**Kick-off: arc-welding robot for small fabrication cells**

Our customers are integrators who build welding cells for job shops making frames, brackets and pipework. They need a floor-mounted, six-axis MIG/MAG welding robot arm that reaches into crowded fixtures and keeps working through two shifts a day. We plan 300 a year. It is a middle-priced product: cost matters, but a stopped cell costs the customer more.

What it must do:

- Reach 1.41 m from the base's turning axis to the wrist centre, with 6 kg at the tool flange. It also carries its own wire feeder, about 5 kg.
- Turn at 130°/s or more on the three main axes and 270°/s or more on the three wrist axes.
- Swing through at least 300° at the base, and take the torch a full turn round a pipe without stopping.
- Return to a taught point within ±0.1 mm.
- Weld at 300 A, 60% duty. Welding voltage must never reach the arm's structure.
- With the forearm level, pass its front 400 mm between clamps 280 mm apart. The torch's cable must not hang where clamps can catch it.

What it must fit:

- Existing pedestals with four M16 bolts on a 280 mm square. Robot, feeder and torch together stay below 180 kg, and a shop crane must be able to lift them.
- Our 200 V servo cabinet and a separate welding power source. Both connect at the back of the base, and no lead may fit the wrong socket.

The shop is indoors, with spatter, fume and grinding dust.

If power fails, every axis must hold where it is. If control fails, the three main axes must be stopped mechanically. A struck torch must stop the robot. After service, a fitter must be able to reset every axis's zero with simple gauges, and a torch must go back in the same position.

---

**Getting the torch cable through the arm**

The clamps 280 mm apart settle the layout before the loads do. A torch cable slung beside the wrist is cheap and easy to change, but it swings outside the arm whenever the wrist turns. I take it through the middle instead. From a feeder behind the elbow it passes through a hollow J4, between two tines of a forked forearm, and down through a hollow J6. The cable is 22 mm thick. J4 gets a guide sleeve of 50 mm bore, which also carries the two wrist motors' leads, and the wrist gets a liner of 28 mm bore.

Twist is the catch. J4 turns ±190° and J6 ±210°, so a cable clamped at both ends would take 400° in about 0.9 m, or 444° a metre. Robot cable allows 360°. The front end therefore turns in a rotary socket inside the collision sensor. The cable sags under the forearm and arches over the wrist, which stores the length that a straight wrist takes up.

Left bare, the sag would hang about 8 mm below the forearm's underside with the torch down, and more with the wrist straight. Then 501 mm of cable spans 487 mm, and can sag by (2/π) × √(487 × 14) = 53 mm, which puts its underside 64 mm below the J4 axis. Clamps could catch it there, so a trough folded from 2 mm aluminium closes the fork, with its floor 76 mm below that axis. It starts 150 mm behind the wrist centre, where the torch clears it by about 16 mm when it swings fully back. That leaves a gap: with the wrist straight, the sag is lowest about 170 mm behind the wrist centre, so nearly half of it hangs bare ahead of the trough.

The wrist motors could lie end to end across the forearm. They are 125 and 116 mm long, and each side needs 34 mm for belt, pulley and cover: 309 mm, too wide. I stagger them along the forearm, each driving a 9 mm toothed belt in its own tine. The width comes to 2 × 124 = 248 mm.

**Links and loads**

The shoulder stands 155 mm ahead of J1, the lower arm is 575 mm long, and the wrist centre lies 650 mm ahead of J3 and 195 mm above it. At full stretch that is 155 + 575 + √(650² + 195²) = 1,409 mm.

I estimate 26 kg for the lower arm, 24 for the elbow with feeder, 11 for the forearm, 4 for the wrist, and 8 for torch and payload. At full stretch their centres lie 0.29, 0.6, 0.95, 1.33 and 1.45 m from J2, so J2 holds about 480 N m. A 2 kW motor gives 6.4 × 121 = 774 N m before losses, and the cycloidal reducer is rated at 600. The same sum about J3 gives about 145 N m, against 200 rated from a 750 W motor through 107.67:1.

J1 carries no weight in its direction of turning, only inertia: about 63 kg m² at full stretch. Its 1,200 N m peak gives 19 rad/s², so it reaches 150°/s in about 0.14 s, and a little later once the motor's own inertia is counted.

At the wrist, 6 kg at 170 mm from J5 is 10 N m, and the wrist and torch add about 7. J4 is rated at 39 N m and J5 at 25. For J6, 6 kg at 50 mm off the axis is 3 N m, against 6.

The lower arm is a hollow ductile-iron casting, standing on one side of the turret, with the J2 and J3 motors toward the other. Iron is more than twice as stiff as aluminium for the same section, and weight this near the shoulder costs little torque. At its weakest section, about 116 × 58 mm beside the upper cable window, J2's 1,500 N m peak over a section modulus of about 66,000 mm³ is 23 MPa, against a yield strength near 250. I expect stiffness to govern, but J1's sideways bending and the notch at the window's corners come on top, so fatigue there must still be worked out.

The base is cast iron, since it never moves. Turret, elbow, forearm and wrist are A356 aluminium, tempered to T6. At 300 a year I sand-cast all six: permanent dies would be spread over few parts, and weldments would need many pieces to form these closed, cored shapes. Sand casting asks for draft, 2.5 mm of stock on machined faces, and 3 mm between raw faces and whatever moves past them.

**Six drives**

J1 to J3 use cycloidal reducers with their own output bearings. A J1 motor on the axis would block the harness, so it stands beside the axis and drives a hollow reducer through an 80:22 gear pair. A steel tube up the middle carries eight cables and the gas hose. None has a contact in the moving stretch; each has at least 510 mm to twist in, so 170° is 333° a metre.

J4 and J5 use strain-wave reducers behind belts. For J6, a belt turns a cross shaft on the J5 axis, a mitre pair turns the drive downward, and a 2.5:1 spur pair leads to a flat, hollow 30:1 strain-wave reducer. The order matters. The spur pair has 0.12 mm of play at 40 mm radius, or 0.003 rad. After the reducer, that would move a nozzle 76 mm off the axis by 0.23 mm; before it, the play is divided by 30, to under 0.01 mm. The price is that bending J5 also turns J6 by 1/75 of the angle, which the controller must cancel.

Every motor is bought with a spring-applied brake and an absolute encoder. A lithium pack under the base's hatch keeps the encoder counts while the cabinet is off.

**Stops, current and zeros**

J1 meets a steel pin in a polyurethane sleeve at 171.5° each way. J2 and J3 meet polyurethane buffers 1.5° and 1° past their ranges.

The feeder stands on an 8 mm phenolic laminate shelf, and the sensor's torch holder is insulated, so the welding circuit touches no casting. At the back plate the power and signal sockets have different shell sizes. A single dowel passes from the tool flange through the torch clamp into the sensor, so torch and sensor together go back one way only. The torch's neck has a 16 mm spigot with a 4 mm key, and three M4 set screws hold it in the holder. On a plain thread, each degree of error would move a nozzle 76 mm off the axis by 1.3 mm. The fitter turns the key against one side of its slot before tightening, which takes up its play.

For zeroing, J1, J2, J4, J5 and J6 have notches that take a gauge blade, and J3 takes an 8 mm pin.

**Putting it together**

The turret goes onto the base with its reducer already fitted, then the J1 motor, the shoulder drive, the lower arm and a bench-built elbow. The wrist enters the fork empty, because four of its sixteen J5 screws are reached through holes in its casting where the pinion shaft later sits. The belts are endless, so the wrist motors' plates slide 9 mm toward the wrist to pass them over the pulley flanges, and 3 mm back to tighten. Both belts can be changed by taking off one cover each. The trough goes on last, under the torch cable.

**Check against the brief**

- Reach: met, 1,409 mm, which rounds to 1.41 m.
- Payload of 6 kg with feeder: the rated torques cover it at J2 to J6, from estimated masses; the tilting loads on the reducers' output bearings are still to be worked out against the makers' ratings, then tested. I take the load's centre no more than about 30 mm beyond the flange; a longer tool must be lighter.
- Speed: met, 148°/s at the slowest main axis, against 130, and 300°/s at the slowest wrist axis, against 270.
- Base swing and torch turn: met, 340° and 420°, against 300° and 360°.
- Repeatability of ±0.1 mm: to be tested. J1 is the weak spot. Its gears have 0.24 mm of play at 80 mm radius; through 32.5:1 that is 0.13 mm at full reach, end to end. Fine seams should be approached from one side.
- 300 A at 60%: to be tested. The panel socket is rated 400 A at 60%, and the torch and its rotary socket 350 A, but the heating of the cables inside the arm is not proven, nor that of the neck's spigot, which has play in its bore and takes the current mainly through its three set screws. The holder needs a split bore that clamps the spigot all round, which the model lacks.
- Insulation of the welding circuit: provided at shelf and torch holder; to be tested with spatter and dust on them.
- Front width: met, 248 mm. Torch cable clear of clamps: met from below with the torch down, missed with the wrist straight. The cable runs between the tines, and the trough closes the fork behind the wrist, at the cost of about 50 mm of height beneath the forearm. The arch over the wrist is open from above, guarded only by a ribbed conduit, and the front 150 mm of the fork, where the wrist swings, is open from below. With the wrist straight, the cable hangs there down to about 60 mm below the J4 axis, and clamps can catch it, so the front of the fork still needs a guard that lets the torch swing back. Whether clamps can catch the arch from above, or the cable from below with the wrist turned upward, is to be tested.
- Pedestal: met, four 18 mm holes on the 280 mm square.
- Mass: 159 kg by estimate, to be weighed.
- Lifting: missed. Pads on the elbow take two M12 eye bolts of 340 kg each, but only the brakes of J2 and J3 hold the arm's pose while it hangs. A slip would swing the base at whoever guides it, so before release the robot needs a transport brace, bolted rigidly from turret to elbow, that locks both joints for the lift. The model doesn't have it: its section, and the faces and threads that it needs on both castings, must still be worked out for the weight that hangs below the elbow.
- Sockets: met for the power and signal leads by shell size; the welding and gas fittings differ in kind. All six motors are 200 V types, to suit the cabinet.
- Holding on power loss: brakes on all six axes; to be tested at full stretch. J2's must hold 480 ÷ 121 = 4 N m at its motor, to be confirmed by the maker.
- Mechanical limits: J1 to J3 have cushioned stops; stopping from full speed is to be tested, and may bend the J1 pin. At full stretch J1 brings ½ × 63 × 2.62² = 216 J, and its motor's rotor adds to that, so the force on its pin and lug must first be worked out. J4 to J6 rely on the controller, and an overrun of J4 could overtwist the two wrist leads, so J4 needs a safety-rated limit in the cabinet, or a stop that isn't in the model yet.
- Struck torch: the sensor opens the stop circuit; to be tested.
- Zeroing: met by notches and pin. Torch return: met by the dowel when the torch comes off with its sensor. It isn't shown when the neck alone comes out of its holder: the key fixes its turn, but 0.04 mm of play over the 12 mm spigot can tilt a nozzle 192 mm away by 0.6 mm. The split bore would take that up.
- Two-shift life and sealing against dust: to be tested. The two wrist leads take J4's 190° in about 540 mm, or 352° of the 360° a metre allowed, so they come first, and the J1 leads next. Before release the wrist leads need a longer loop behind the elbow, and the reducers' lives a sum for this duty.
- Cost: not costed. The sealed gear train in the wrist is where I expect the money to go.

design.py (build123d, millimetres) builds the pieces and their assembly, and ends with product, the parts list, where each made piece names the folder of its shop programs. Its other words: bodies: what moves as one, the first standing still; joins: how the copies of a body hold; joints: a tree, each at 0 in the pose drawn; couples: gears, screws, belts and cables; cables: drawn only; order: each copy with the way it comes from, and how far; show: about six seconds of the product at work; stands: false if it is held, hung or bolted down; mounted: what a wall, door or bench holds; carries: the load of its use; yearly: how many are made in a year; spec: the ratings, loads, sizes and flows of such a product; drives: what moves each axis; tools: tool points with their payload. Part 1 of 5:

FILE: design.py
"""Six-axis MIG/MAG welding robot with a hollow wrist: 1.41 m reach, 6 kg payload. The arm points along -y."""

import functools
import math
from typing import NamedTuple

from build123d import *


ADD, CUT = Mode.ADD, Mode.SUBTRACT
WAYS = {"+X": (1, 0, 0), "-X": (-1, 0, 0), "+Y": (0, 1, 0), "-Y": (0, -1, 0), "+Z": (0, 0, 1), "-Z": (0, 0, -1)}


def facing(way, x=0, y=0, z=0):
    """A plane at x, y, z that looks along way. On upright planes its own y points up."""
    return Plane((x, y, z), WAYS[{"+X": "+Y", "-X": "-Y", "+Y": "-X"}.get(way, "+X")], WAYS[way])


def swung(angle, plane, frame=Location()):
    """A plane that is turned about the x axis of a frame."""
    return Plane(frame * Rot(angle, 0, 0) * plane.location)


def polar(radius, angle):
    return radius * math.cos(math.radians(angle)), radius * math.sin(math.radians(angle))


def ring(pcd, count, first=0):
    return [polar(pcd / 2, first + 360 * k / count) for k in range(count)]


def grid(xs, ys):
    return [(x, y) for x in xs for y in ys]


# ISO metric screws, class 12.9, set with medium thread locker, but the earth screws dry: pitch, clearance hole, counterbore, head diameter, hexagon key
PITCH = {3: 0.5, 4: 0.7, 5: 0.8, 6: 1, 8: 1.25, 10: 1.5, 12: 1.75}
CLEARANCE = {3: 3.4, 4: 4.5, 5: 5.5, 6: 6.6, 8: 9, 10: 11}
COUNTERBORE = {3: 6.5, 4: 8, 5: 10, 6: 11, 8: 15, 10: 18}
HEAD = {3: 5.5, 4: 7, 5: 8.5, 6: 10, 8: 13, 10: 16}
HEX_KEY = {3: 2.5, 4: 3, 5: 4, 6: 5, 8: 6, 10: 8}
WASHER = {3: (7, 0.5, 3.2), 5: (10, 1, 5.3), 6: (18, 1.6, 6.4)}  # ISO 7089, 300 HV, under the output screws of J5 and J4; ISO 7093 on laminate


class Bolts(NamedTuple):
    """A set of cap screws. face is the joint face and looks toward the heads; grip is what they clamp; washer is (diameter, thickness, bore)."""

    face: Plane
    points: list
    m: int
    length: int
    grip: float
    washer: tuple = (0, 0, 0)

    @property
    def head(self):
        return self.grip + self.washer[1]

    @property
    def counterbore(self):
        return max(COUNTERBORE[self.m], self.washer[0] + 0.5)

    @property
    def thread(self):
        return self.length - self.head + math.ceil(1.5 * PITCH[self.m] + 0.5)

    @property
    def drilled(self):
        return self.thread + math.ceil(3 * PITCH[self.m])

    @property
    def core(self):
        return round(self.m - PITCH[self.m] + 0.01, 1)

    def on(self, face):
        return self._replace(face=face)


class Seat(NamedTuple):
    """A machined round that is sunk depth into face."""

    face: Plane
    d: float
    depth: float

    @property
    def step(self):
        """The step at its mouth for an O-ring, which the flange squeezes by a fifth."""
        return Seat(self.face, self.d + 2 * ORING_ROOM, 0.8 * ORING_CORD)


class Notch(NamedTuple):
    """A zeroing notch in a rim, sunk into face. At the axis's zero, a gauge's blade drops into the notches of both links."""

    face: Plane
    radius: float
    angle: float

    @property
    def ends(self):
        return polar(self.radius + NOTCH_WIDTH, self.angle), polar(self.radius - NOTCH_DEPTH + NOTCH_WIDTH / 2, self.angle)


class Buffer(NamedTuple):
    """A polyurethane stop buffer on a stud."""

    d: int
    height: int
    m: int
    stud: int

    def on(self, seat):
        return Bolts(seat, [(0, 0)], self.m, self.stud, 0)


class Socket(NamedTuple):
    """A MIL-DTL-5015 box socket on the connector plate: its place, flange, hole spacing, holes, screws, coupling thread and body."""

    at: tuple
    flange: float
    pitch: float
    hole: float
    screw: tuple
    thread: float
    body: int

    @property
    def holes(self):
        return grid((-self.pitch / 2, self.pitch / 2), (-self.pitch / 2, self.pitch / 2))


class Bulkhead(NamedTuple):
    """A fitting that a nut holds in the connector plate: its place, its thread, its length behind the plate's outer face, and its nut."""

    at: tuple
    d: int
    pitch: float
    behind: int
    across: int
    nut: int


class Servo(NamedTuple):
    """A flange servo motor with brake and absolute encoder; lengths run back from its flange face."""

    frame: int
    flange: int
    stator: int
    brake: int
    length: int
    cap: int
    pilot: int
    pcd: int
    m: int
    shaft: int
    reach: int
    key: int


class Reducer(NamedTuple):
    """A reducer with its own output bearing and lip seal. Its flange seats on z = 0 and its output looks up."""

    od: int
    flange: int
    pilot: int
    depth: int
    nose: int
    nose_z: int
    output: int
    output_z: int
    input: int
    bore: int


class Drive(NamedTuple):
    """An HTD 5M belt drive: teeth of the driven pulley, of the motor's pulley and of the belt; belt width; hub length."""

    driven: int
    driver: int
    teeth: int
    width: int
    hub: int

    @property
    def radii(self):
        return self.driven * BELT_PITCH / math.tau, self.driver * BELT_PITCH / math.tau

    @property
    def centres(self):
        r1, r2 = self.radii
        b = self.teeth * BELT_PITCH - math.pi * (r1 + r2)
        return (b + math.sqrt(b * b - 8 * (r1 - r2) ** 2)) / 4

    @property
    def middle(self):
        return self.hub + PULLEY_FLANGE + (self.width + PULLEY_PLAY) / 2


# ---------------------------------------------------------------- Axes
SHOULDER_AHEAD, SHOULDER_HEIGHT = 155, 480
ARM_LENGTH = 575
ELBOW_RISE, FOREARM_LENGTH = 195, 650
FOREARM_PITCH = 2.5
ARM = Pos(0, -SHOULDER_AHEAD, SHOULDER_HEIGHT)
ELBOW = ARM * Pos(0, 0, ARM_LENGTH) * Rot(-FOREARM_PITCH, 0, 0)
FOREARM = ELBOW * Pos(0, -FOREARM_LENGTH, ELBOW_RISE)
WRIST = Pos(FOREARM.position)
FLOOR = Location()
PARTING = facing("+X")  # of the turret, the elbow and the forearm

STOCK = 2.5  # on the machined faces of castings
CAST_GAP = 3  # between a raw cast face, which strays by 1.5, and what moves past it
DRAFT, SKIN_DRAFT = 1.5, 1  # in pockets; on outer faces
LEAD_IN = 0.5
EDGE_BREAK = 0.4  # on the castings' cut edges that a hand meets; left out of the solids
SHEET = 3
PILOT_PLAY = 0.04  # comes off every spigot
PRESS, HARD_PRESS = 0.02, 0.08
BEARING_GRIP = 0.012  # the seats of outer rings are M7; journals are js5
BOND_PLAY = 0.03  # of an outer ring that slides in and is set with retaining compound
SHIM = 0.3  # chosen at assembly, from 0.1 to 0.5
ORING_CORD, ORING_ROOM = 1.5, 2  # the cord, and the width of its step
KEY_DEPTH = 0.47  # of a DIN 6885 keyway in a hub, in widths
RUN_GAP = 0.3  # between the parts of a bought unit
NOTCH_WIDTH, NOTCH_DEPTH, NOTCH_LENGTH = 4, 3, 8
DRAIN_D = 8  # lets the old grease out through a reducer's output
PLUG_D, PLUG_PITCH, PLUG_LENGTH = 10, 1, 8  # DIN 906 M10x1 grease plugs

# ---------------------------------------------------------------- Bought drives
J1_SERVO = Servo(130, 12, 86, 124, 163, 76, 110, 145, 8, 22, 55, 6)  # 1.5 kW
J2_SERVO = Servo(130, 12, 118, 164, 209, 78, 110, 145, 8, 22, 55, 6)  # 2 kW
J3_SERVO = Servo(80, 9, 118, 168, 190, 68, 70, 90, 5, 19, 35, 6)  # 750 W
J4_SERVO = Servo(80, 9, 98, 125, 145, 70, 70, 90, 5, 14, 35, 5)  # 400 W
J5_SERVO = Servo(60, 9, 68, 103, 125, 52, 50, 70, 4, 11, 27, 4)  # 200 W, ordered with a short shaft and a tapped flange
J6_SERVO = Servo(40, 8, 58, 92, 116, 36, 30, 46, 3, 8, 27, 3)  # 100 W, ordered with a tapped flange
SERVO_SPIGOT, SERVO_HOLE = 3, {130: 9, 80: 6.5}
HYBRID_D, HYBRID_RISE, HYBRID_REACH, HYBRID_TURN = 16, 11, 21, 45  # the angled, keyed plug of a wrist motor's one lead
J1_GEARING = Reducer(222, 20, 188, 10, 188, 60, 160, 68, 70, 58)  # hollow cycloidal, size 50
J2_GEARING = Reducer(183, 16, 154, 25, 150, 27, 130, 38, 40, 22)  # cycloidal, size 60
J3_GEARING = Reducer(145, 22, 112, 15, 116, 38, 96, 44, 32, 19)  # cycloidal, size 25
J4_GEARING = Reducer(128, 8, 108, 30, 106, 17, 94, 22, 66, 56)  # hollow strain wave, size 32
J5_GEARING = Reducer(104, 8, 86, 26, 86, 15, 76, 19, 20, 0)  # strain wave, size 20
J6_GEARING = Reducer(90, 4, 70, 17, 72, 8, 62, 11, 38, 32)  # flat hollow strain wave, size 20
BELT_PITCH, BELT_BACK, BELT_LAND, BELT_TOOTH = 5, 1.1, 0.57, 2.05
PULLEY_FLANGE, PULLEY_PLAY = 1, 1.5
J4_BELT, J5_BELT, J6_BELT = Drive(56, 32, 92, 15, 9), Drive(24, 18, 134, 9, 8), Drive(18, 18, 160, 9, 8)
BACKLASH = 0.06  # of each wheel, in modules

# ---------------------------------------------------------------- Base
BASE_D, BASE_TOP, BASE_WALL, BASE_LIFT = 318, 184, 9, 3
FOOT_SQUARE, FOOT_HOLE = 280, 18  # four M16 floor bolts
FOOT_WIDTH, FOOT_REACH, FOOT_HEIGHT, FOOT_RIB = 74, 238, 28, 62
FOOT_PAD, FOOT_PAD_HALF = (165, 222), 26  # machined, under each foot
FOOT_SPOT, FOOT_BOSS, FOOT_SEAT = 34, 37, facing("+Z", z=FOOT_HEIGHT + 2)  # each washer lies on a low boss with sloped sides, so its spot face leaves no sharp rim
FEET = grid((-FOOT_SQUARE / 2, FOOT_SQUARE / 2), (-FOOT_SQUARE / 2, FOOT_SQUARE / 2))
DECK_D, DECK_UNDER, DECK_SEAT, DECK_TOP = 180, 112, 132, 137
WELL_FLOOR, DRAINS, TOOLING_HOLE = 10, ring(240, 4, 45), 9  # the holes also hold castings on the mill
TUNNEL_HALF, TUNNEL_END, TUNNEL_TOP = 100, 285, 160
HATCH_FRONT, HATCH_TOP = 193, 200
HATCH_OPENING = (-78, 78), (HATCH_FRONT + 14, TUNNEL_END - 15)
PANEL_LOW, PANEL_HIGH, PANEL_HALF = 16, 170, 93
TUBE_D, TUBE_BORE, TUBE_COLLAR = 55, 48, 59
TUBE_BUSH_BORE, TUBE_BUSH_FLANGE, TUBE_BUSH_LENGTH = 44, (54, 4), 10  # rounds each mouth of the tube
DECK_PILOT = Seat(facing("+Z", z=DECK_TOP), J1_GEARING.output, DECK_TOP - DECK_SEAT)
TUBE_SEAT = Seat(facing("+Z", z=DECK_SEAT), TUBE_D, DECK_SEAT - DECK_UNDER)
DECK_RING = TUBE_SEAT._replace(d=64).step  # seals the reducer's output round the tube
J1_OUTPUT_BOLTS = Bolts(facing("-Z", z=DECK_SEAT), ring(130, 12, 15), 8, 35, DECK_SEAT - DECK_UNDER)
J1_STOP = Seat(facing("+Z", 0, 150, BASE_TOP), 16, 42)  # a tough pin in a sleeve, set with retaining compound and met at 171.5 degrees each way; it bends before a casting breaks
BUMPER_D, BUMPER_LENGTH, BUMPER_BOSS, BUMPER_LUG, STOP_PIN_HEAD = 30, 20, 44, 14, (22, 3)
J1_DRAIN = Seat(facing("+Z", -70, 0, DECK_SEAT), DRAIN_D, WELL_FLOOR + 5)  # under the reducer, at the far end from the grease inlet
J1_OUTLET, OUTLET_RIB = Seat(facing("-X", -157, 0, DECK_SEAT - WELL_FLOOR), PLUG_D, 85), 20
ZERO_BLOCK = (26, 10, 7)  # has the zeroing notch between its screws
BASE_ZERO_FLAT = 12  # down from the top of the drum
BASE_ZERO_BOLTS = Bolts(facing("-Y", 0, -154, BASE_TOP - ZERO_BLOCK[1] / 2), [(-8, 0), (8, 0)], 3, 12, ZERO_BLOCK[2])
HATCH_BOLTS = Bolts(facing("+Z", 0, (HATCH_FRONT + TUNNEL_END) / 2, HATCH_TOP), grid((-86, 86), (-30, 30)), 5, 12, SHEET)
PANEL = facing("+Y", 0, TUNNEL_END, (PANEL_LOW + PANEL_HIGH) / 2)
PANEL_THICK = 4
PANEL_BOLTS = Bolts(PANEL, grid((-85, 85), (-68, 0, 68)), 5, 12, PANEL_THICK)
POWER_SOCKET = Socket((44, -28), 69.9, 55.6, 4.4, (4, 8), 63.5, 59)  # shell size 40
SIGNAL_SOCKET = Socket((0, 34), 50.8, 39.7, 3.7, (3, 8), 44.5, 41)  # shell size 28, so that neither lead fits the other's socket
SOCKETS, SOCKET_FLANGE, SOCKET_DEPTH = (POWER_SOCKET, SIGNAL_SOCKET), 4, 20
SOCKET_BOLTS = [Bolts(PANEL.offset(PANEL_THICK), [(s.at[0] + u, s.at[1] + v) for u, v in s.holes], *s.screw, SOCKET_FLANGE) for s in SOCKETS]
WELD_SOCKET, GAS_UNION = Bulkhead((-46, -28), 30, 1.5, 26, 36, 8), Bulkhead((-48, 22), 14, 1, 18, 17, 4)
WELD_FLAT, BULKHEAD_PLAY = 14, 0.5  # the flat keeps the socket still while its plug is twisted home
BRACKET_THICK, BRACKET_STEM, BRACKET_HEAD, BRACKET_REACH = 10, 26, (68, 24), 135  # brings the base's harness clamp out with the plate
BRACKET_BOLTS = Bolts(PANEL, [(-7, -52), (4, -52)], 5, 12, PANEL_THICK)
BRACKET = facing("+Z", 0, TUNNEL_END, PANEL.origin.Z + BRACKET_BOLTS.points[0][1] - BRACKET_THICK / 2)
LUG_THICK, LUG_LENGTH, LOCK_WASHER = 1, 16, (10, 0.6, 5.3)
EARTH_BOSS, EARTH_SPOT = 18, 20  # each earth boss is spot-faced and masked from the paint; it takes one lug, on a toothed washer
EARTH_BOLTS = Bolts(facing("+Z", -62, 224, 22), [(0, 0), (24, 0)], 5, 10, LUG_THICK + LOCK_WASHER[1])  # under the hatch: from the supply, and on to the turret
BOARD_SIZE, BOARD_CORNER, BOARD_THICK, BOARD_X, STANDOFF = (70, 44), 2, 1.6, -36, 8  # encoder backup board
STANDOFF_D = 4.2
BOARD_HOLES, BOARD_PLUGS = grid((-30, 30), (-17, 17)), (24, -24)  # x of the battery's and of the encoders' plug
BOARD = facing("-Z", BOARD_X, HATCH_BOLTS.face.origin.Y, HATCH_TOP + SHEET - STANDOFF)
BOARD_BOLTS = Bolts(BOARD, BOARD_HOLES, 3, 8, BOARD_THICK)
BATTERY_X, BATTERY_SIZE = 40, (56, 34, 18)
BATTERY_BOLTS = Bolts(facing("+Z", BATTERY_X, HATCH_BOLTS.face.origin.Y, HATCH_TOP), [(-22, 0), (22, 0)], 3, 8, SHEET)

# ---------------------------------------------------------------- Turret and J1
RIM_D, RIM_UNDER, RIM_TOP = 366, 186, 220
GEARCASE_D, GEARCASE_TOP, GEAR_ROOM_D, GEAR_ROOM_TOP = 260, 266, 176, 244
TUBE_TOP = GEARCASE_TOP - CAST_GAP - TUBE_BUSH_FLANGE[1]  # the upper bush stays in the turret's hole, under the column's wall
SIDE_PAD = (138, -32, 88)  # x of its face; y from, to
COLUMN_FAR, COLUMN_NEAR, COLUMN_FOOT, COLUMN_BROW, COLUMN_BACK, COLUMN_TOP = -46, 55, -148, -220, 35, 392
TURRET_WALL, COLUMN_RELIEF = 9, -33
SKIRT_D, SKIRT_ROOM_TOP = (252, 340), 210
PAD_POCKET = (-158, -137), (-38, 66)  # lightens the pad of the J1 motor
DRUM_D, DRUM_FACE, J2_MOTOR_PAD = 206, 22, 172
BOX_FAR, BOX_NEAR, BOX_END, BOX_UNDER, BOX_TOP, BOX_WALL = -30, 70, 195, 213, 328, 10
PERCH_X, PERCH_Y, PERCH_Z = (-185, -86), (-128, -72), (278, 322)  # carries the harness round the shoulder
HARNESS_WAY = (48, 42, 12)  # out of the column: width, height, corner
J1_SEAT = DECK_SEAT + J1_GEARING.output_z
J1_MODULE, J1_GEAR_TEETH, J1_PINION_TEETH, J1_MOTOR_ANGLE = 2, 80, 22, 171
J1_GEAR_Z, J1_GEAR_FACE, J1_GEAR_WEB, J1_GEAR_DISH, J1_INPUT_FLANGE = 220, 18, 10, 132, 98
J1_PINION_FACE, J1_PINION_LENGTH, J1_PINION_HUB, PINION_WAY = 21, 38, 38, 58
J1_MOTOR = facing("+Z", *polar(J1_MODULE * (J1_GEAR_TEETH + J1_PINION_TEETH) / 2, J1_MOTOR_ANGLE), 270)
J1_FLANGE_ROOM = Seat(facing("-Z", z=RIM_UNDER), J1_GEARING.od + 8, J1_SEAT - RIM_UNDER)
J1_PILOT = Seat(facing("-Z", z=J1_SEAT), J1_GEARING.pilot, J1_GEARING.depth + 1)
J1_SEAL = Seat(facing("-Z", z=GEAR_ROOM_TOP), 72, 8)  # lip seal 55 x 72 x 8
J1_MOTOR_PILOT = Seat(J1_MOTOR, J1_SERVO.pilot, SERVO_SPIGOT + 2)
J1_CASE_BOLTS = Bolts(J1_PILOT.face, ring(208, 8, 22.5 - J1_MOTOR_ANGLE % 45), 8, 40, J1_GEARING.flange)
J1_GEAR_BOLTS = Bolts(facing("+Z", z=J1_GEAR_Z), ring(84, 6), 5, 16, J1_GEAR_WEB)
J1_MOTOR_BOLTS = Bolts(J1_MOTOR, ring(J1_SERVO.pcd, 4, 45), 8, 25, J1_SERVO.flange)
BOX_LID_BOLTS = Bolts(facing("+Z", (BOX_FAR + BOX_NEAR) / 2, (COLUMN_BACK + BOX_END) / 2, BOX_TOP), grid((-44, 44), (-58, 66)), 4, 12, SHEET)
RIM_HOLE = Bolts(facing("+X", RIM_D / 2, 0, (RIM_UNDER + RIM_TOP) / 2), [(0, 0)], 6, 7, 0)  # for a user's bracket
RIM_NOTCH = Notch(J1_FLANGE_ROOM.face, RIM_D / 2, 90)
BOND_BOLTS = EARTH_BOLTS.on(facing("+Z", 4, 114, GEARCASE_TOP + 3))  # earth from the base, and on to the lower arm
CLIP_WIDTH, CLIP_BAND, CLIP_LINER, CLIP_EAR = 12, 0.8, 1.5, 8  # DIN 3016 P-clips; the screw stands CLIP_EAR beside the cable
EARTH_D = 5
EARTH_CLIP_BOLT = Bolts(facing("+Z", BOND_BOLTS.face.origin.X + EARTH_D / 2 + CLIP_EAR, 68, GEARCASE_TOP), [(0, 0)], 5, 12, 2 * CLIP_BAND + 0.2)  # keeps the twist in J1 off the lug
BOX_DRAIN = Seat(facing("+Z", 20, 149, RIM_TOP + 8), TOOLING_HOLE, RIM_TOP + 8 - SKIRT_ROOM_TOP)
GLAND_PITCH, GLAND_THREAD, GLAND_LENGTH = 1.5, 8, 25
POWER_GLAND, SIGNAL_GLAND = (20, 12), (16, 7)  # thread, and the lead that it grips
POWER_GLANDS = [facing("+X", BOX_NEAR, 130, 304), facing("-X", BOX_FAR, 168, 243)]  # J2, J1
SIGNAL_GLANDS = [facing("+X", BOX_NEAR, 88, 285), facing("-X", BOX_FAR, 120, 290)]
GLANDS = [Seat(face, size[0], BOX_WALL) for faces, size in ((POWER_GLANDS, POWER_GLAND), (SIGNAL_GLANDS, SIGNAL_GLAND)) for face in faces]
HARNESS_D, BASE_HARNESS_D, CLAMP_WALL, CLAMP_WIDTH = 34, 44, 2, 18
CLAMP_BOLTS = Bolts(facing("+Z", -130, sum(PERCH_Y) / 2, PERCH_Z[1]), [(0, -22), (0, 22)], 5, 45, HARNESS_D + 2 * CLAMP_WALL)
BASE_CLAMP = Bolts(Plane(BRACKET.from_local_coords((0, -BRACKET_REACH, BRACKET_THICK)), WAYS["-Y"], WAYS["+Z"]), [(0, -27), (0, 27)], 5, 55, BASE_HARNESS_D + 2 * CLAMP_WALL)  # holds the fixed end of the twist in J1
CLAMP_PAD = (22, 58, 6)
# Each clamp closes on a split rubber insert, which has a tight hole for every strand: place (across, up) and diameter
INSERT_OVER, INSERT_GRIP = 1, 0.5  # over the clamp's bore; under each strand
BASE_STRANDS = {"power": ((-7.5, -11.4), 14), "signal": ((6.8, -12.9), 12), "weld": ((12.6, 1.3), 16), "gas": ((7.2, 13), 6), "earth": ((13.4, 12.4), EARTH_D),
                "J1 motor": ((-2.1, 6), POWER_GLAND[1]), "J1 encoder": ((-10.8, 12.6), SIGNAL_GLAND[1]), "J2 motor": ((-14.6, 1.1), POWER_GLAND[1]), "J2 encoder": ((-3.3, 16.8), SIGNAL_GLAND[1])}
# The three shortest leads swing out round these corners under the deck, to spread the twist of J1; y where they leave the bundle, z where they rejoin it
SLACK_LOOPS = {"earth": [(120, 80, 66), (130, 20, 84)], "J1 encoder": [(-85, 100, 60), (-90, 40, 82)], "J2 encoder": [(-85, 110, 85), (-95, 55, 94)]}
SLACK_START, SLACK_END = 108, 92
UPPER_STRANDS = {name: (place, BASE_STRANDS[name][1]) for name, place in {"power": (6.9, -5.7), "signal": (-7.2, -6.8), "weld": (-2.4, 7.5), "gas": (10.5, 7.5), "earth": (-13.3, 1.9)}.items()}

# ---------------------------------------------------------------- Lower arm and J2, about the J2 axis
J2_SEAT = -28
J2_MOTOR = facing("+X", DRUM_FACE, -SHOULDER_AHEAD, SHOULDER_HEIGHT)
J2_FLANGE_ROOM = Seat(facing("-X", COLUMN_FAR, -SHOULDER_AHEAD, SHOULDER_HEIGHT), J2_GEARING.od + 3, J2_SEAT - COLUMN_FAR)
J2_PILOT = Seat(J2_FLANGE_ROOM.face.offset(-J2_FLANGE_ROOM.depth), J2_GEARING.pilot, J2_GEARING.depth + 1)
J2_MOTOR_PILOT = Seat(J2_MOTOR, J2_SERVO.pilot, DRUM_FACE - J2_SEAT - J2_PILOT.depth)
J2_CASE_BOLTS = Bolts(J2_PILOT.face, ring(169, 12), 8, 35, J2_GEARING.flange)
J2_MOTOR_BOLTS = Bolts(J2_MOTOR, ring(J2_SERVO.pcd, 4, 45), 8, 25, J2_SERVO.flange)
J2_SHAFT_SCREW = Bolts(facing("-X", DRUM_FACE - J2_SERVO.reach, -SHOULDER_AHEAD, SHOULDER_HEIGHT), [(0, 0)], 8, 35, 20)  # draws the input gear against the motor shaft's end, in its DIN 332 D centre hole
TURRET_PLUGS = [Seat(facing("+Z", 76, -24, GEARCASE_TOP), PLUG_D, GEARCASE_TOP - GEAR_ROOM_TOP),
                Seat(J2_MOTOR.shift_origin(J2_MOTOR.from_local_coords((0, 72))), PLUG_D, J2_MOTOR_PILOT.depth)]  # grease inlets of J1 and J2
DRUM_NOTCH = Notch(J2_FLANGE_ROOM.face, DRUM_D / 2, 0)
ARM_FOOT_R, ARM_HEAD_R, ARM_WAIST, ARM_WAIST_Z = 84, 62, 60, 300
ARM_INNER = [(-58, -100), (-58, 85), (-47, 290), (-49, 500), (-49, 650)]  # x, z: the face toward the motors
ARM_OUTER = [(-104, -100), (-126, 75), (-109, 290), (-104, 500), (-100, 650)]
ARM_PARTING, ARM_WALL, ARM_HOLLOW, ARM_BEVEL, ARM_EDGE = -72, 7, (92, 440), 9, 4
# The J2 stops: an ear on the arm's back meets one buffer, and its front flank the other, 1.5 degrees past the range
J2_BUFFER, J2_BACK_STOP, EAR_LEAN, EAR_REACH, EAR_X = Buffer(32, 22, 8, 16), -71.5, -54.5, 129, (-89, -59)
EAR = [polar(ARM_FOOT_R - 6, 90 + EAR_LEAN), polar(EAR_REACH, 90 + EAR_LEAN), polar(EAR_REACH, 45), polar(EAR_REACH - 7, 58)]
FLANK_LEAN, FLANK_AHEAD, FLANK_REACH = 152, 81, 144  # the flank as it lies at the forward stop
J2_BUFFER_SEATS = [swung(J2_BACK_STOP + EAR_LEAN, facing("-Y", ARM_PARTING, J2_BUFFER.height, EAR_REACH - J2_BUFFER.d / 2), ARM),
                   swung(FLANK_LEAN, facing("+Y", ARM_PARTING, -FLANK_AHEAD - J2_BUFFER.height, FLANK_REACH), ARM)]
BUTTRESS_FAR = -91  # it carries both buffers on the column's far side, round the harness
BUTTRESS = [(-85, 250), (-138, 287), (-120, PERCH_Z[1] - 1), (-75, PERCH_Z[1] - 1), (-75, 365), (-103, 368), (-106, 382), (-91, 403), (-59, 380), (-59, 250)]  # y, z
ARM_ZERO_PAD, ARM_ZERO_FLAT = Plane((-67, 1.5 - ARM_FOOT_R, 0), WAYS["+Z"], WAYS["-Y"]), -73  # x to which the flat under it is milled
ARM_ZERO_BOLTS = BASE_ZERO_BOLTS.on(ARM_ZERO_PAD)
ARM_WINDOWS, ARM_WINDOW = (165, 372), (60, 130)  # the harness goes in and out here
ARM_BOND = Bolts(Plane((-64, 0, 400), (0, 0, 1), (-1, 0, 0)), [(0, 0)], 5, 10, LUG_THICK + LOCK_WASHER[1])  # earths the lower arm
ARM_CLAMPS = [CLAMP_BOLTS.on(Plane((x, 0, z), (0, 0, 1), (-1, 0, 0))) for x, z in ((-69, 200), (-65, 337))]
ARM_INSERT_TURN = 130  # of the inserts in these clamps, as the harness comes untwisted out of its loop
ARM_FOOT_PILOT = Seat(facing("+X", ARM_INNER[0][0]), J2_GEARING.output, ARM_INNER[0][0] - J2_SEAT + J2_GEARING.output_z)
J2_OUTPUT_BOLTS = Bolts(facing("-X", J2_SEAT - J2_GEARING.output_z), ring(96, 9, 90), 10, 35, 20)
J3_SEAT = -8
ARM_HEAD_PILOT = Seat(facing("+X", ARM_INNER[-1][0], 0, ARM_LENGTH), J3_GEARING.output, ARM_INNER[-1][0] - J3_SEAT + J3_GEARING.output_z)
J3_OUTPUT_BOLTS = Bolts(facing("-X", J3_SEAT - J3_GEARING.output_z, 0, ARM_LENGTH), ring(68, 8, 22.5), 8, 30, 18)
ARM_WELLS = [Seat(b.face.offset(b.grip), d, 0) for b, d in ((J2_OUTPUT_BOLTS, 122), (J3_OUTPUT_BOLTS, 88))]
ARM_DATUM = -123.5  # x of the flat that the casting lies on
ARM_LAND, ARM_DIMPLE = 25, (30, 5)  # the faced ring under the screws; the relief round a tooling hole
ARM_OUTLETS = [Seat(b.face.offset(b.grip + STOCK), PLUG_D, b.grip) for b in (J2_OUTPUT_BOLTS, J3_OUTPUT_BOLTS)]  # the tooling holes, tapped, let out the grease of J2 and J3
ARM_RINGS = [Seat(pilot.face.offset(-pilot.depth), ARM_DIMPLE[0], 0).step for pilot in (ARM_FOOT_PILOT, ARM_HEAD_PILOT)]
STOP_SIZE = (20, 38, 34)
STOP_PAD, STOP_PAD_X, STOP_SLOT, STOP_PLAY = (84, 46), -42, 3, 0.2  # the block sits in a slot, whose walls take its blows
STOP_BOLTS = Bolts(facing("+X", STOP_PAD_X - STOP_SLOT, -18, 475), [(0, -9), (0, 9)], 8, 35, 25)

# ---------------------------------------------------------------- Elbow, J3 and J4, about the J3 axis
ELBOW_FLANGE_R, ELBOW_WEB, ELBOW_CUP_R, ELBOW_CUP_FACE, ELBOW_RECESS_D = 73, 14, 66, 65, 116
ELBOW_FRONT, ELBOW_SIDE, ELBOW_WALL = -165, 85, 7
JUNCTION_Y, JUNCTION_Z = (ELBOW_FRONT, -16), (87, 153)
NOSE_D, NOSE_END, BARREL_D = 146, -208, 154
BELT_CASE_D, BELT_CASE_Y, BELT_CASE_END, BELT_CASE_HALF, BELT_FLOOR = 168, (-50, -4), 166, 45, -39
LEDGE_END, LEDGE_Z, LEDGE_NEAR = 71, (45, 90), 60
ZERO_HOLE = Seat(facing("-X", 0, 0, -87), 8, 11)  # H7, in the elbow's tab
ARM_ZERO_HOLE = Seat(facing("+X", STOP_PAD_X, 0, ARM_LENGTH + ZERO_HOLE.face.origin.Z), ZERO_HOLE.d, 12)  # H7: with the forearm square to the arm, one gauge pin enters both and zeroes J3
WEB_EDGE = [polar(ELBOW_FLANGE_R - 1, 223), (NOSE_END + 14, ELBOW_RISE - NOSE_D / 2 + 2)]  # y, z: it runs as a rib from the J3 flange to the nose
KNEE_RECESS, KNEE_CHEEK = 6, 13  # the knee's front lies so far behind that rib, up to a cheek of this thickness
ELBOW_PADS, ELBOW_PAD_TOP, ELBOW_PAD_HALF = ((-127, -81), (-43, -11)), 290, 21
# Two DIN 580 M12 eye bolts (340 kg each) go in these pads, far above the robot's centre of mass, and come out for work. The brakes alone must not hold the arm's pose in a lift: it needs a transport brace from turret to elbow, which is not yet modelled
LIFTING_EYES, LIFTING_BOSS = Bolts(facing("+Z", z=ELBOW_PAD_TOP), [(0, sum(pad) / 2) for pad in ELBOW_PADS], 12, 20.5, 0), (26, 38)
J3_MOTOR = facing("+X", 36)
J3_PILOT = Seat(facing("-X", J3_SEAT), J3_GEARING.pilot, J3_GEARING.depth + 1)
J3_MOTOR_PILOT = Seat(J3_MOTOR, J3_SERVO.pilot, J3_MOTOR.origin.X - J3_SEAT - J3_PILOT.depth)
J3_CASE_BOLTS = Bolts(J3_PILOT.face, ring(130, 12), 6, 35, J3_GEARING.flange)
J3_MOTOR_BOLTS = Bolts(J3_MOTOR, ring(J3_SERVO.pcd, 4, 45), 5, 20, J3_SERVO.flange)
J3_SHAFT_SCREW = Bolts(facing("-X", J3_MOTOR.origin.X - J3_SERVO.reach), [(0, 0)], 6, 55, 42)  # holds the input gear, as at J2
# The J3 stops: two buffers on lugs of the elbow meet the arm's block, a degree past the range
J3_BUFFER, J3_BUFFER_X, J3_BUFFER_R, J3_STOPS = Buffer(25, 12, 6, 10), -24, 92, ((151, 1), (-79, -1))  # the forearm's rise, and the side of the block
J3_BUFFER_SEATS = [swung(rise, facing("-Y" if side > 0 else "+Y", J3_BUFFER_X, STOP_BOLTS.face.origin.Y + side * (STOP_SIZE[0] / 2 + J3_BUFFER.height), -J3_BUFFER_R).rotated((0, 0, -side * SKIN_DRAFT)))
                   for rise, side in J3_STOPS]
LUG_FAR, LUG_OUTLINE = -38, [(0, 14), (0, -14), (12, -11), (36, 12), (36, 26)]  # behind the buffer's seat, toward J3
BELT_CASE_RELIEF, BELT_CASE_RELIEF_DEPTH = (-45, -47), 24  # x, z from J4 of the corner that lets the lower arm pass
ELBOW_PLUG = Seat(facing("+Y", 24, ELBOW_CUP_R), PLUG_D, ELBOW_CUP_R - J3_SERVO.pilot / 2)  # grease inlet of J3
HARNESS_PORT = Seat(facing("-X", J3_SEAT, -131, 98), 36, 22)
PORT_LEADS = [((5.5, 7), 14), ((5.5, -7.5), 12)]  # place and diameter of the holes in its grommet
CLIP_D = 22  # for the welding cable and the gas hose
CLIP_BOLT = EARTH_CLIP_BOLT.on(facing("-X", J3_SEAT, -62, 85))
J4_FLANGE_ROOM = Seat(facing("-Y", 0, NOSE_END, ELBOW_RISE), J4_GEARING.od + 2, 18)
J4_PILOT = Seat(J4_FLANGE_ROOM.face.offset(-J4_FLANGE_ROOM.depth), J4_GEARING.pilot, J4_GEARING.depth)
J4_CASE_BOLTS = Bolts(J4_PILOT.face, ring(118, 8, 22.5), 5, 20, J4_GEARING.flange)
NOSE_NOTCH = Notch(J4_FLANGE_ROOM.face, NOSE_D / 2, 180)
J4_RACE = (65, 85, 10)  # bearing 6813
J4_BEARING = Seat(facing("+Y", 0, BELT_FLOOR, ELBOW_RISE), J4_RACE[1] - BEARING_GRIP, 19)  # right through the wall: the shaft's shoulder places this bearing
J4_INPUT_END, J4_SHAFT_END = -150, -9
J4_SHAFT_D, J4_SHAFT_FLANGE, J4_SHAFT_SHOULDER, J4_PULLEY_BORE, J4_SPIGOT, J4_SPIGOT_DEPTH = J4_RACE[0], 88, 69, 64, 62, 4
J4_SHAFT_BOLTS = Bolts(facing("+Y", 0, J4_INPUT_END, ELBOW_RISE), ring(78, 6), 4, 12, 6)
J4_MOTOR = facing("-Y", J4_BELT.centres, BELT_CASE_Y[0], ELBOW_RISE)
# The J4 motor slides each way to fit and tighten the belt: its screws pass wide holes in the case's floor into two nut strips
J4_SLIDE, NUT_STRIP, NUT_STRIP_RELIEF = 2, (78, 14, 4), 59
J4_MOTOR_HOLE, J4_SCREW_HOLE = J4_SERVO.pilot + 2 * J4_SLIDE + 2, 5 + 2 * J4_SLIDE
J4_MOTOR_PAD = (J4_SERVO.frame + 2 * J4_SLIDE, J4_SERVO.frame - 2, 16)
J4_MOTOR_BOLTS = Bolts(J4_MOTOR.offset(BELT_CASE_Y[0] - BELT_FLOOR), ring(J4_SERVO.pcd, 4, 45), 5, 25, J4_SERVO.flange + BELT_FLOOR - BELT_CASE_Y[0])
NUT_STRIP_HALF = J4_MOTOR_BOLTS.points[0][0]
NUT_STRIP_BOLTS = J4_MOTOR_BOLTS._replace(face=facing("+Z", z=NUT_STRIP[2]), points=[(-NUT_STRIP_HALF, 0), (NUT_STRIP_HALF, 0)])
BELT_LID_BOLTS = Bolts(facing("+Y", 0, BELT_CASE_Y[1], ELBOW_RISE), [*ring(148, 6)[:3], *ring(148, 6)[4:], (-160, -14), (-160, 14)], 4, 12, SHEET)
BREATHER = Seat(facing("+Z", 112, -27, ELBOW_RISE + BELT_CASE_HALF + 8), PLUG_D, 22)
GASKET, GASKET_FITTED = 3, 2  # closed-cell EPDM foam under the junction plate
GASKET_SPACER = (7, GASKET_FITTED, 4.3)  # in the gasket's holes: the screws draw the plate down on these
JUNCTION_BOLTS = Bolts(facing("+X", ELBOW_SIDE, sum(JUNCTION_Y) / 2, sum(JUNCTION_Z) / 2), [(-66, -24), (-66, 24), (66, -24), (66, 10)], 4, 12, GASKET_FITTED + SHEET)
JUNCTION_PLATE = JUNCTION_BOLTS.face.offset(GASKET_FITTED)
JUNCTION_NOTCH, GROMMETS = (34, 19), [(2, -12), (34, -12)]  # y, z on the plate
JUNCTION_LAND = (14, 5)  # by which the plate laps its opening at the ends, and above and below
GROMMET_D = 26
GROMMET_LEADS = [[((-4, -4), 8), ((4.5, -4.5), 6), ((4, 4), 8), ((-4.5, 4.5), 6)],  # J3 motor and encoder, J4 motor and encoder
                 [((-2.5, -5.5), 10), ((-2.5, 5.5), 10), ((7, 0), 7)]]  # J5, J6, feeder
ELBOW_JUNCTION, JUNCTION_FOOT = (44, 20, 54), 4  # plug block of the harness
ELBOW_JUNCTION_BOLTS = Bolts(facing("+X", J3_SEAT + ELBOW_WEB, -74, 104), [(-27, 0), (27, 0)], 4, 12, JUNCTION_FOOT)
SHELF_X, SHELF_Y, SHELF_THICK = (-6, 62), (4, 199), 8  # the shelf keeps the feeder's welding voltage off the arm
SHELF_BOLTS = Bolts(facing("+Z", 28, 38, LEDGE_Z[1]), grid((-20, 20), (-20, 20)), 6, 20, SHELF_THICK, WASHER[6])
FEEDER_BOLTS = Bolts(facing("-Z", 22, 132, LEDGE_Z[1] + SHELF_THICK), grid((-17, 17), (-30, 30)), 6, 20, SHELF_THICK, WASHER[6])
FEEDER_PLATE, FEEDER_OUTLET = (72, 200, 128, 238), 42  # y from, to, z from, to; y of the torch socket's face
FEEDER_TERMINAL = (-41, -11), (124, 146), (108, 134)  # x, y, z: takes the welding cable and the gas hose

# ---------------------------------------------------------------- Forearm and J5, about the wrist centre
TINE_R, TINE_INNER, TINE_FLOOR, TINE_OUTER, TINE_RIM = 65, 82, 90, 106, 7
TINE_OUTLINE = [(28, 59), (230, 108), (374, 108), (429, 83), (429, 20), (270, 15), (225, 13), (84, -24), (54, -36)]  # y, z
COVER_HEIGHT, COVER_SKIRT, COVER_WALL = 18, 7, 4
COVER_SCREWS = [(22, 54), (50, -31), (240, 101), (268, 22), (420, 79), (-57, -11)]  # y, z
COVER_BOLTS = {side: Bolts(facing("+X" if side > 0 else "-X", side * TINE_OUTER), [(side * y, z) for y, z in COVER_SCREWS], 4, 16, 7) for side in (1, -1)}
ROOT_D, ROOT_FRONT, ROOT_BACK = 144, 426, FOREARM_LENGTH + NOSE_END - 1
KEEL_PLAN = [(TINE_INNER, 92), (43, 173), (43, 274), (56, 311), (56, 430), (68, 430), (68, 308), (55, 272), (55, 178), (TINE_FLOOR, 112)]  # x, y
CABLE_WAY = [(42, 190), (42, 275), (44, 314), (44, ROOT_FRONT)]  # x, y: wide enough for a straight driver on each J4 output screw
KEEL_UNDER, KEEL_TOP, KEEL_SWEEP, HOOD_FRONT, HOOD_SWELL = -27, 21, 80, 205, 2  # at the parting the hood stands so far outside the tines
J5_BOSS = [(-75, TINE_R), (-66, 58), (-52, 56)]  # x, radius
J5_SEAT = -61
J5_FLANGE_ROOM = Seat(facing("+X", J5_BOSS[-1][0]), J5_GEARING.od + 2, J5_BOSS[-1][0] - J5_SEAT)
J5_PILOT = Seat(facing("+X", J5_SEAT), J5_GEARING.pilot, TINE_FLOOR + J5_SEAT)
J5_CASE_BOLTS, J5_SPOT = Bolts(facing("-X", J5_SEAT), ring(95, 8), 4, 35, J5_PILOT.depth - 1), (10, 1)  # driven from under the far cover into the reducer's tapped flange
J5_RACE = (60, 78, 10)  # bearing 6812: a driver reaches the J5 output screws through its seat
TINE_RELIEF = 2  # in the near tine's round, so that the wrist enters the fork freely
J5_BEARING = Seat(facing("+X", TINE_INNER + TINE_RELIEF + J5_RACE[2]), J5_RACE[1] + BOND_PLAY, J5_RACE[2])  # the outer ring slides to where the reducer places the wrist, and is bonded there
J5_SNAP_RING, J5_SNAP_GAP, J5_SNAP_GROOVE = (63, 1.5, 58.4), 4, 1.6  # SW 60: outside, thickness, groove's diameter; its gap; groove's width. It holds the bearing against the trunnion's collar
SLEEVE_D, SLEEVE_WALL, SLEEVE_LENGTH, SLEEVE_FLANGE = 54, 2, 226, (66, 2.7)  # 50 mm passage for the torch cable
J4_OUTPUT_BOLTS = Bolts(facing("-Y", 0, FOREARM_LENGTH + J4_PILOT.face.origin.Y - J4_GEARING.output_z), ring(82, 8, 22.5), 5, 20, 12, WASHER[5])
ROOT_LAND = Seat(facing("-Y", 0, ROOT_FRONT - 5), 94, 5)  # faced under the washers of these screws
ROOT_PILOT = Seat(facing("+Y", 0, ROOT_BACK), J4_GEARING.output, ROOT_BACK - J4_OUTPUT_BOLTS.face.origin.Y)
ROOT_NOTCH = Notch(ROOT_PILOT.face, ROOT_D / 2, 0)
SLEEVE_SEAT = Seat(facing("+Y", 0, ROOT_BACK), SLEEVE_D + 0.6, ROOT_BACK - ROOT_FRONT)
SLEEVE_RECESS = Seat(ROOT_PILOT.face.offset(-ROOT_PILOT.depth), SLEEVE_FLANGE[0] + 1, SLEEVE_FLANGE[1] + 0.3)
SLEEVE_KEYWAY, SLEEVE_KEY, SLEEVE_KEY_PLAY = [(30, 0), (36, 0)], 6, 0.6  # a nose on the collar turns the sleeve with the forearm
TORCH_CABLE_D, WRIST_LEAD_D, WRIST_LEAD_R, WRIST_LEAD_ANGLES = 22, 10, 18.5, (40, 130)  # the leads of J5 and J6 in the sleeve's grommet
J5_MOTOR_Z, J6_MOTOR_Z, PULLEY_X = 62, 68, 97
J5_MOTOR = facing("-X", -TINE_FLOOR, math.sqrt(J5_BELT.centres**2 - J5_MOTOR_Z**2), J5_MOTOR_Z)
J6_MOTOR = facing("+X", TINE_FLOOR, math.sqrt(J6_BELT.centres**2 - J6_MOTOR_Z**2), J6_MOTOR_Z)
BELT_SLACK, BELT_TAKE_UP = 9, 3  # a motor plate slides so far toward the wrist, to pass its belt over the flanges, and so far back
J5_PLATE, J6_PLATE, PLATE_CORNER = (112, 62), (92, 44), 6
PLATE_MARGIN = 2  # of the milled bed round all that a motor plate sweeps
WRIST_MOTORS = (J5_MOTOR, J5_SERVO, J5_PLATE), (J6_MOTOR, J6_SERVO, J6_PLATE)
J5_PLATE_BOLTS = Bolts(J5_MOTOR, [(47, 20), (47, -10), (-40, 20), (-40, -20)], 4, 10, SHEET)  # clear of the belt's runs
J6_PLATE_BOLTS = Bolts(J6_MOTOR, [(-37, 15), (-37, -7), (30, 14), (30, -14)], 4, 10, SHEET)
J5_MOTOR_BOLTS = Bolts(J5_MOTOR, ring(J5_SERVO.pcd, 4, 45), 4, 10, SHEET)
J6_MOTOR_BOLTS = Bolts(J6_MOTOR, ring(J6_SERVO.pcd, 4, 45), 3, 8, SHEET)
ZERO_BLOCK_ANGLE = 135  # on the far tine; J5 is zeroed with the wrist bent square
ZERO_PAD = Plane((-65, *polar(TINE_R - 1, ZERO_BLOCK_ANGLE)), (0, *polar(1, ZERO_BLOCK_ANGLE - 90)), (0, *polar(1, ZERO_BLOCK_ANGLE)))
ZERO_BOLTS = BASE_ZERO_BOLTS.on(ZERO_PAD)
TINE_HOLE = Bolts(facing("-Y", -79, -TINE_R), [(0, 0)], 4, 5, 0)  # in the far tine's nose, for a user's clip
# A folded trough closes the fork under the torch cable: y from, to; half its width; its depth from the keels' milled undersides
GUARD_Y, GUARD_HALF, GUARD_DEPTH, GUARD_SHEET, GUARD_BEND = (150, 416), 40, 54.5, 2, 2
GUARD_BOLTS = Bolts(facing("-Z", 0, sum(GUARD_Y) / 2, KEEL_UNDER + 3.5), [(-49, 58), (49, 58), (-62, -102), (62, -102)], 4, 10, GUARD_SHEET)

# ---------------------------------------------------------------- Wrist and J6, about the wrist centre
WRIST_D, WRIST_TOP, WRIST_UNDER, WRIST_BORE = 116, -73, -107, 38
WRIST_PARTING = facing("-Y")
CHEEK_D, CHEEK_X, LEG_WIDTH = 88, (-44, -33), 66
BEVEL_CASE_D, BEVEL_CASE_X, BULGE_D, TOWER_D = 58, (38, 79), 46, 45
# The belt, the mitres and the spur pair all turn the input of the J6 reducer, so that a thirtieth of their play reaches the torch
J6_MODULE, J6_GEAR_TEETH, J6_PINION_TEETH, J6_GEAR_Z = 1, 80, 32, (-101, -91)
J6_GEAR_WEB, J6_GEAR_DISH, J6_INPUT_FLANGE = 4, 60, 54
J6_SHAFT_X = J6_MODULE * (J6_GEAR_TEETH + J6_PINION_TEETH) / 2
MITRE_MODULE, MITRE_TEETH, MITRE_FACE, MITRE_BACK, MITRE_HUB, MITRE_PIN = 1.25, 20, 5, 24, 20, 19.5
WRIST_SHAFT_D, PIN_D, CENTRE_HOLE = 10, 3, 2
HOUSING_UNDER, FLANGE_FACE = -139, -141
SPIGOT_D, SPIGOT_PLAY, SPIGOT_END, J6_SEAT = 90, 0.1, -111, -121  # the wrist's spigot in the J6 housing; the reducer's seat in it
FLANGE_D, FLANGE_PILOT, FLANGE_REGISTER = 70, (42, 4), 1.5
WRIST_PILOT = Seat(facing("-X", CHEEK_X[0]), J5_GEARING.output, J5_SEAT + J5_GEARING.output_z - CHEEK_X[0])
CHEEK_NOTCH = Notch(WRIST_PILOT.face, CHEEK_D / 2, 180 - ZERO_BLOCK_ANGLE)
J5_OUTPUT_BOLTS = Bolts(facing("+X", J5_SEAT + J5_GEARING.output_z), ring(66, 16, 180 / 16), 3, 16, CHEEK_X[1] - J5_SEAT - J5_GEARING.output_z, WASHER[3])
CHEEK_LAND = 76  # faced under the washers of these screws, which stand proud: the tower shades the cheek from a counterbore

# A straight driver reaches the four lowest through the pinion's tower, before the pinion goes in; the head bearing's bonded ring then shuts the two holes that cross its seat
DRIVER_HOLES, DRIVER_HOLE_D = [(y, z) for y, z in J5_OUTPUT_BOLTS.points if z < 0 and abs(y) < TOWER_D / 2], 4.5
DRIVER_FACE = facing("+X", J6_SHAFT_X + TOWER_D / 2)
# The outer two lie on the tower's flanks; each starts on a milled flat, which is open to the side
FLANK_HOLES, DRIVER_SPOT, DRIVER_SPOT_DEPTH = [(y, z) for y, z in DRIVER_HOLES if abs(y) > TOWER_D / 4], 6, 16
DRIVER_SPOTS = [((math.copysign(TOWER_D / 2, y), z), (y, z)) for y, z in FLANK_HOLES]
GEAR_ROOM = Seat(facing("-Z", z=SPIGOT_END), 84, 24)
J6_SEAL = Seat(GEAR_ROOM.face.offset(-GEAR_ROOM.depth), 50, 5)  # lip seal 38 x 50 x 5: it runs on the reducer's ground input sleeve, and shuts the gear room off from the torch's bore
J6_SLEEVE_END = J6_SEAL.face.origin.Z + J6_SEAL.depth - 0.5
LINER_BORE, LINER_COLLAR, LINER_GAP, LINER_END = 28, (42, 1.5), 0.3, -129  # keeps the torch cable off the reducer's input
LINER_RECESS = Seat(J6_SEAL.face.offset(-J6_SEAL.depth), LINER_COLLAR[0] + 1, LINER_COLLAR[1] + 0.5)
LINER_SEAT = Seat(LINER_RECESS.face.offset(-LINER_RECESS.depth), WRIST_BORE, WRIST_TOP - LINER_RECESS.face.origin.Z - LINER_RECESS.depth)
CABLE_RISE, CABLE_BEND, CABLE_ARCH = -40, 70, 112  # the torch cable leaves the wrist straight up to this height, and arches over on this radius through this angle
CABLE_SAG = (250, -24)  # y, z of its low point under the forearm
CONDUIT_ROOT, CONDUIT_BORE, CONDUIT_PITCH, CONDUIT_RIB, CONDUIT_ARC, CONDUIT_GRIP, CONDUIT_SQUEEZE = 25, 23, 4.5, 2.5, 36, 12, 0.3  # the ribbed hose that guards it there
PINION_ROOM = Seat(facing("-Z", J6_SHAFT_X, 0, SPIGOT_END), 36, GEAR_ROOM.depth - 1)
HEAD_RACE, TAIL_RACE, CROSS_RACE = (10, 30, 9), (8, 16, 5), (10, 22, 6)  # bearings 6200, 688 and 6900
MITRE_SPACER = (14, 4, 10.1)  # between the upright mitre gear and the head bearing
SHAFT_BORE = Seat(PINION_ROOM.face, HEAD_RACE[1] + BOND_PLAY, -SPIGOT_END - MITRE_BACK - MITRE_SPACER[1])
SHAFT_WAY = Seat(PINION_ROOM.face, HEAD_RACE[1] + 0.5, SHAFT_BORE.depth - HEAD_RACE[2] - 1)  # the head bearing passes freely up to its seat
MITRE_ROOM = Seat(PINION_ROOM.face, 27.5, 16 - SPIGOT_END)
TRUNNION_PILOT = Seat(facing("+X", BEVEL_CASE_X[1]), 30, BEVEL_CASE_X[1] - J6_SHAFT_X)
TRUNNION_D, TRUNNION_COLLAR, TRUNNION_SPIGOT, TRUNNION_BORE = J5_RACE[0], 64, 4, CROSS_RACE[1] - BEARING_GRIP
TRUNNION_LENGTH = PULLEY_X - BEVEL_CASE_X[1]
TRUNNION_BOLTS = Bolts(TRUNNION_PILOT.face, ring(38, 4, 45), 4, 20, 12)
HOUSING_BOLTS = Bolts(facing("-Z", z=WRIST_UNDER), ring(104, 8)[1:], 4, 30, 20)
DOWEL_D, HOUSING_DOWEL, HOUSING_DOWEL_LENGTH, HOUSING_DOWEL_PROUD = 4, polar(52, 157.5), 10, 4  # keeps the pinion's two bearings in line
HOUSING_DOWEL_HOLES = [Seat(facing("+Z", *HOUSING_DOWEL, WRIST_UNDER), DOWEL_D - PRESS, HOUSING_DOWEL_LENGTH - HOUSING_DOWEL_PROUD), Seat(facing("-Z", *HOUSING_DOWEL, WRIST_UNDER), DOWEL_D + PRESS, HOUSING_DOWEL_PROUD + 1)]
TAIL_BEARING = Seat(facing("+Z", J6_SHAFT_X, 0, WRIST_UNDER), TAIL_RACE[1] + BOND_PLAY, TAIL_RACE[2] + SHIM)
HOUSING_RECESS = Seat(facing("+Z", z=WRIST_UNDER), SPIGOT_D, WRIST_UNDER - SPIGOT_END + 0.5)
J6_FLANGE_ROOM = Seat(facing("-Z", z=HOUSING_UNDER), J6_GEARING.od + 1, J6_SEAT - HOUSING_UNDER)
J6_PILOT = Seat(facing("-Z", z=J6_SEAT), J6_GEARING.pilot, WRIST_UNDER - HOUSING_RECESS.depth - J6_SEAT)
J6_CASE_BOLTS = Bolts(J6_PILOT.face, ring(81, 8, 22.5), 3, 12, J6_GEARING.flange)
J6_OUTPUT_BOLTS = Bolts(J6_PILOT.face.offset(J6_GEARING.output_z), ring(52, 6, 15), 3, 10, 5.5)
J6_FILLER = Bolts(facing("-Z", 71, 0, WRIST_UNDER - HOUSING_BOLTS.grip), [(0, 0)], 4, 10, 0)  # closes the grease inlet of the gear room
J6_ZERO_ANGLE = 202.5
J6_OUTLET = Seat(Plane((*polar(WRIST_D / 2, J6_ZERO_ANGLE), sum(J6_GEAR_Z) / 2), WAYS["+Z"], (*polar(1, J6_ZERO_ANGLE), 0)), PLUG_D, (WRIST_D - GEAR_ROOM.d) / 2)  # across the room from it; open while greasing
HOUSING_NOTCH = Notch(J6_FLANGE_ROOM.face, WRIST_D / 2, -J6_ZERO_ANGLE)
J6_GEAR_BOLTS = Bolts(facing("+Z", z=J6_GEAR_Z[1] - J6_GEAR_WEB), ring(46, 6), 3, 10, J6_GEAR_WEB)
TOOL_PCD, TOOL_DOWEL_ANGLE = 56, 120  # tool flange: six M4 on 56, a 4 mm dowel, a 42 H7 pilot
TOOL_BOLTS = Bolts(facing("-Z", z=FLANGE_FACE), ring(TOOL_PCD, 6, 30), 4, 10, 3.5)
TOOL_DOWEL, DOWEL_LENGTH, DOWEL_PROUD = polar(TOOL_PCD / 2, TOOL_DOWEL_ANGLE), 22, 13  # it passes the torch clamp and keys the sensor
ADAPTER_D, ADAPTER_LENGTH, ADAPTER_FLOOR, ADAPTER_BORE = 96, 22, 8, 36
ADAPTER_CONE = 7  # it ends short of the cross slit, so that the floor's rim keeps a land
ADAPTER_SLIT, CROSS_SLIT, CROSS_SLIT_X = 2, 1, 12  # the cross slit frees both jaws from the floor, out from this x
ADAPTER_TURN = -60  # its slit points this way from +x
ADAPTER_NOTCH = Notch(facing("+Z", z=ADAPTER_LENGTH), ADAPTER_D / 2, -J6_ZERO_ANGLE - ADAPTER_TURN)
CLAMP_SCREW = Bolts(facing("-Y", 42, 0, (ADAPTER_FLOOR + CROSS_SLIT + ADAPTER_LENGTH) / 2), [(0, 0)], 5, 20, 8)
CLAMP_NOTCH = (10, 9)  # length and width of the head's pocket, which leaves a land along each edge of the jaw
SENSOR_NECK, SENSOR_D, SENSOR_SEAM, SENSOR_END, BOOT_END, HOLDER_END, NECK_CLAMP_END = 72, 87, -205, -222, -243, -267, -288
NECK_D, NECK_STRAIGHT, NECK_RADIUS, NECK_BEND, NECK_RUN = 16, 30, 70, 32, 33
COLLAR_LENGTH, NOZZLE_D, NOZZLE_LENGTH = 18, 20, 72
NECK_SPIGOT, NECK_KEY, GAS_BORE, WIRE_HOLE = (16, 12), (4, 1.5), 6, 1.4  # the spigot's diameter and length; its key's width and height


# ---------------------------------------------------------------- Sketches and features
def disc(d, at=(0, 0)):
    with BuildSketch() as sketch:
        with Locations(at):
            Circle(d / 2)
    return sketch.sketch


def oblong(width, height, corner=0, at=(0, 0)):
    with BuildSketch() as sketch:
        with Locations(at):
            RectangleRounded(width, height, corner) if corner else Rectangle(width, height)
    return sketch.sketch


def span(us, vs, corner=0):
    return oblong(us[1] - us[0], vs[1] - vs[0], corner, (sum(us) / 2, sum(vs) / 2))


def outline(points, corner=0):
    turning = sum(a[0] * b[1] - a[1] * b[0] for a, b in zip(points, [*points[1:], points[0]]))
    with BuildSketch() as sketch:
        Polygon(*(points if turning > 0 else points[::-1]), align=None)
        if corner:
            fillet(sketch.vertices(), corner)
    return sketch.sketch


def slot(start, end, width):
    with BuildSketch() as sketch:
        SlotCenterPoint((Vector(start) + Vector(end)) / 2, end, width)
    return sketch.sketch


def mirrored(sketch):
    with BuildSketch() as image:
        add(sketch)
        mirror(about=Plane.YZ, mode=Mode.REPLACE)
    return image.sketch


def prism(plane, sketch, length, taper=0, edge=0, mode=ADD):
    """Extrudes a sketch from a plane. edge rounds the far end; a pair rounds the near and the far end."""
    with BuildPart() as feature:
        extrude(plane * sketch, abs(length), dir=plane.z_dir * math.copysign(1, length), taper=taper)
        for height, radius in zip((0, length), edge if isinstance(edge, tuple) else (0, edge)):
            if radius:
                fillet([e for e in feature.edges() if all(abs(plane.to_local_coords(e @ t).Z - height) < 1e-3 for t in (0, 0.5, 1))], radius)
    add(feature.part, mode=mode)


def drawn(parting, sketch, *reaches, taper=SKIN_DRAFT, edge=0, sized_at=0, mode=ADD):
    """Extrudes a sketch from a mould's parting, to one side or both, with draft; it has its size at sized_at. edge rounds the ends; a pair gives each its own radius."""
    with BuildSketch() as grown:
        add(sketch)
        if sized_at:
            offset(amount=run_out(sized_at, taper), kind=Kind.INTERSECTION)
    with BuildPart() as feature:
        for reach, radius in zip(reaches, edge if isinstance(edge, tuple) else (edge, edge)):
            with BuildPart():
                prism(Plane.XY, grown.sketch, abs(reach), taper, radius)
                if reach < 0:
                    mirror(about=Plane.XY, mode=Mode.REPLACE)
    add(parting.location * feature.part, mode=mode)


def run_out(reach, taper=SKIN_DRAFT):
    """How far a drafted wall has leant in at reach from the parting."""
    return abs(reach) * math.tan(math.radians(taper))


def turned(profile, plane=Plane.XY, mode=ADD):
    """Revolves a profile of (diameter, height) about the normal of a plane."""
    section = Plane(plane.origin, plane.x_dir, -plane.y_dir) * outline([(d / 2, z) for d, z in profile])
    revolve(section, Axis(plane.origin, plane.z_dir), mode=mode)


def holes(plane, points, d, depth):
    with Locations(plane):
        with Locations(*points):
            Cylinder(d / 2, depth, align=(Align.CENTER, Align.CENTER, Align.MAX), mode=CUT)
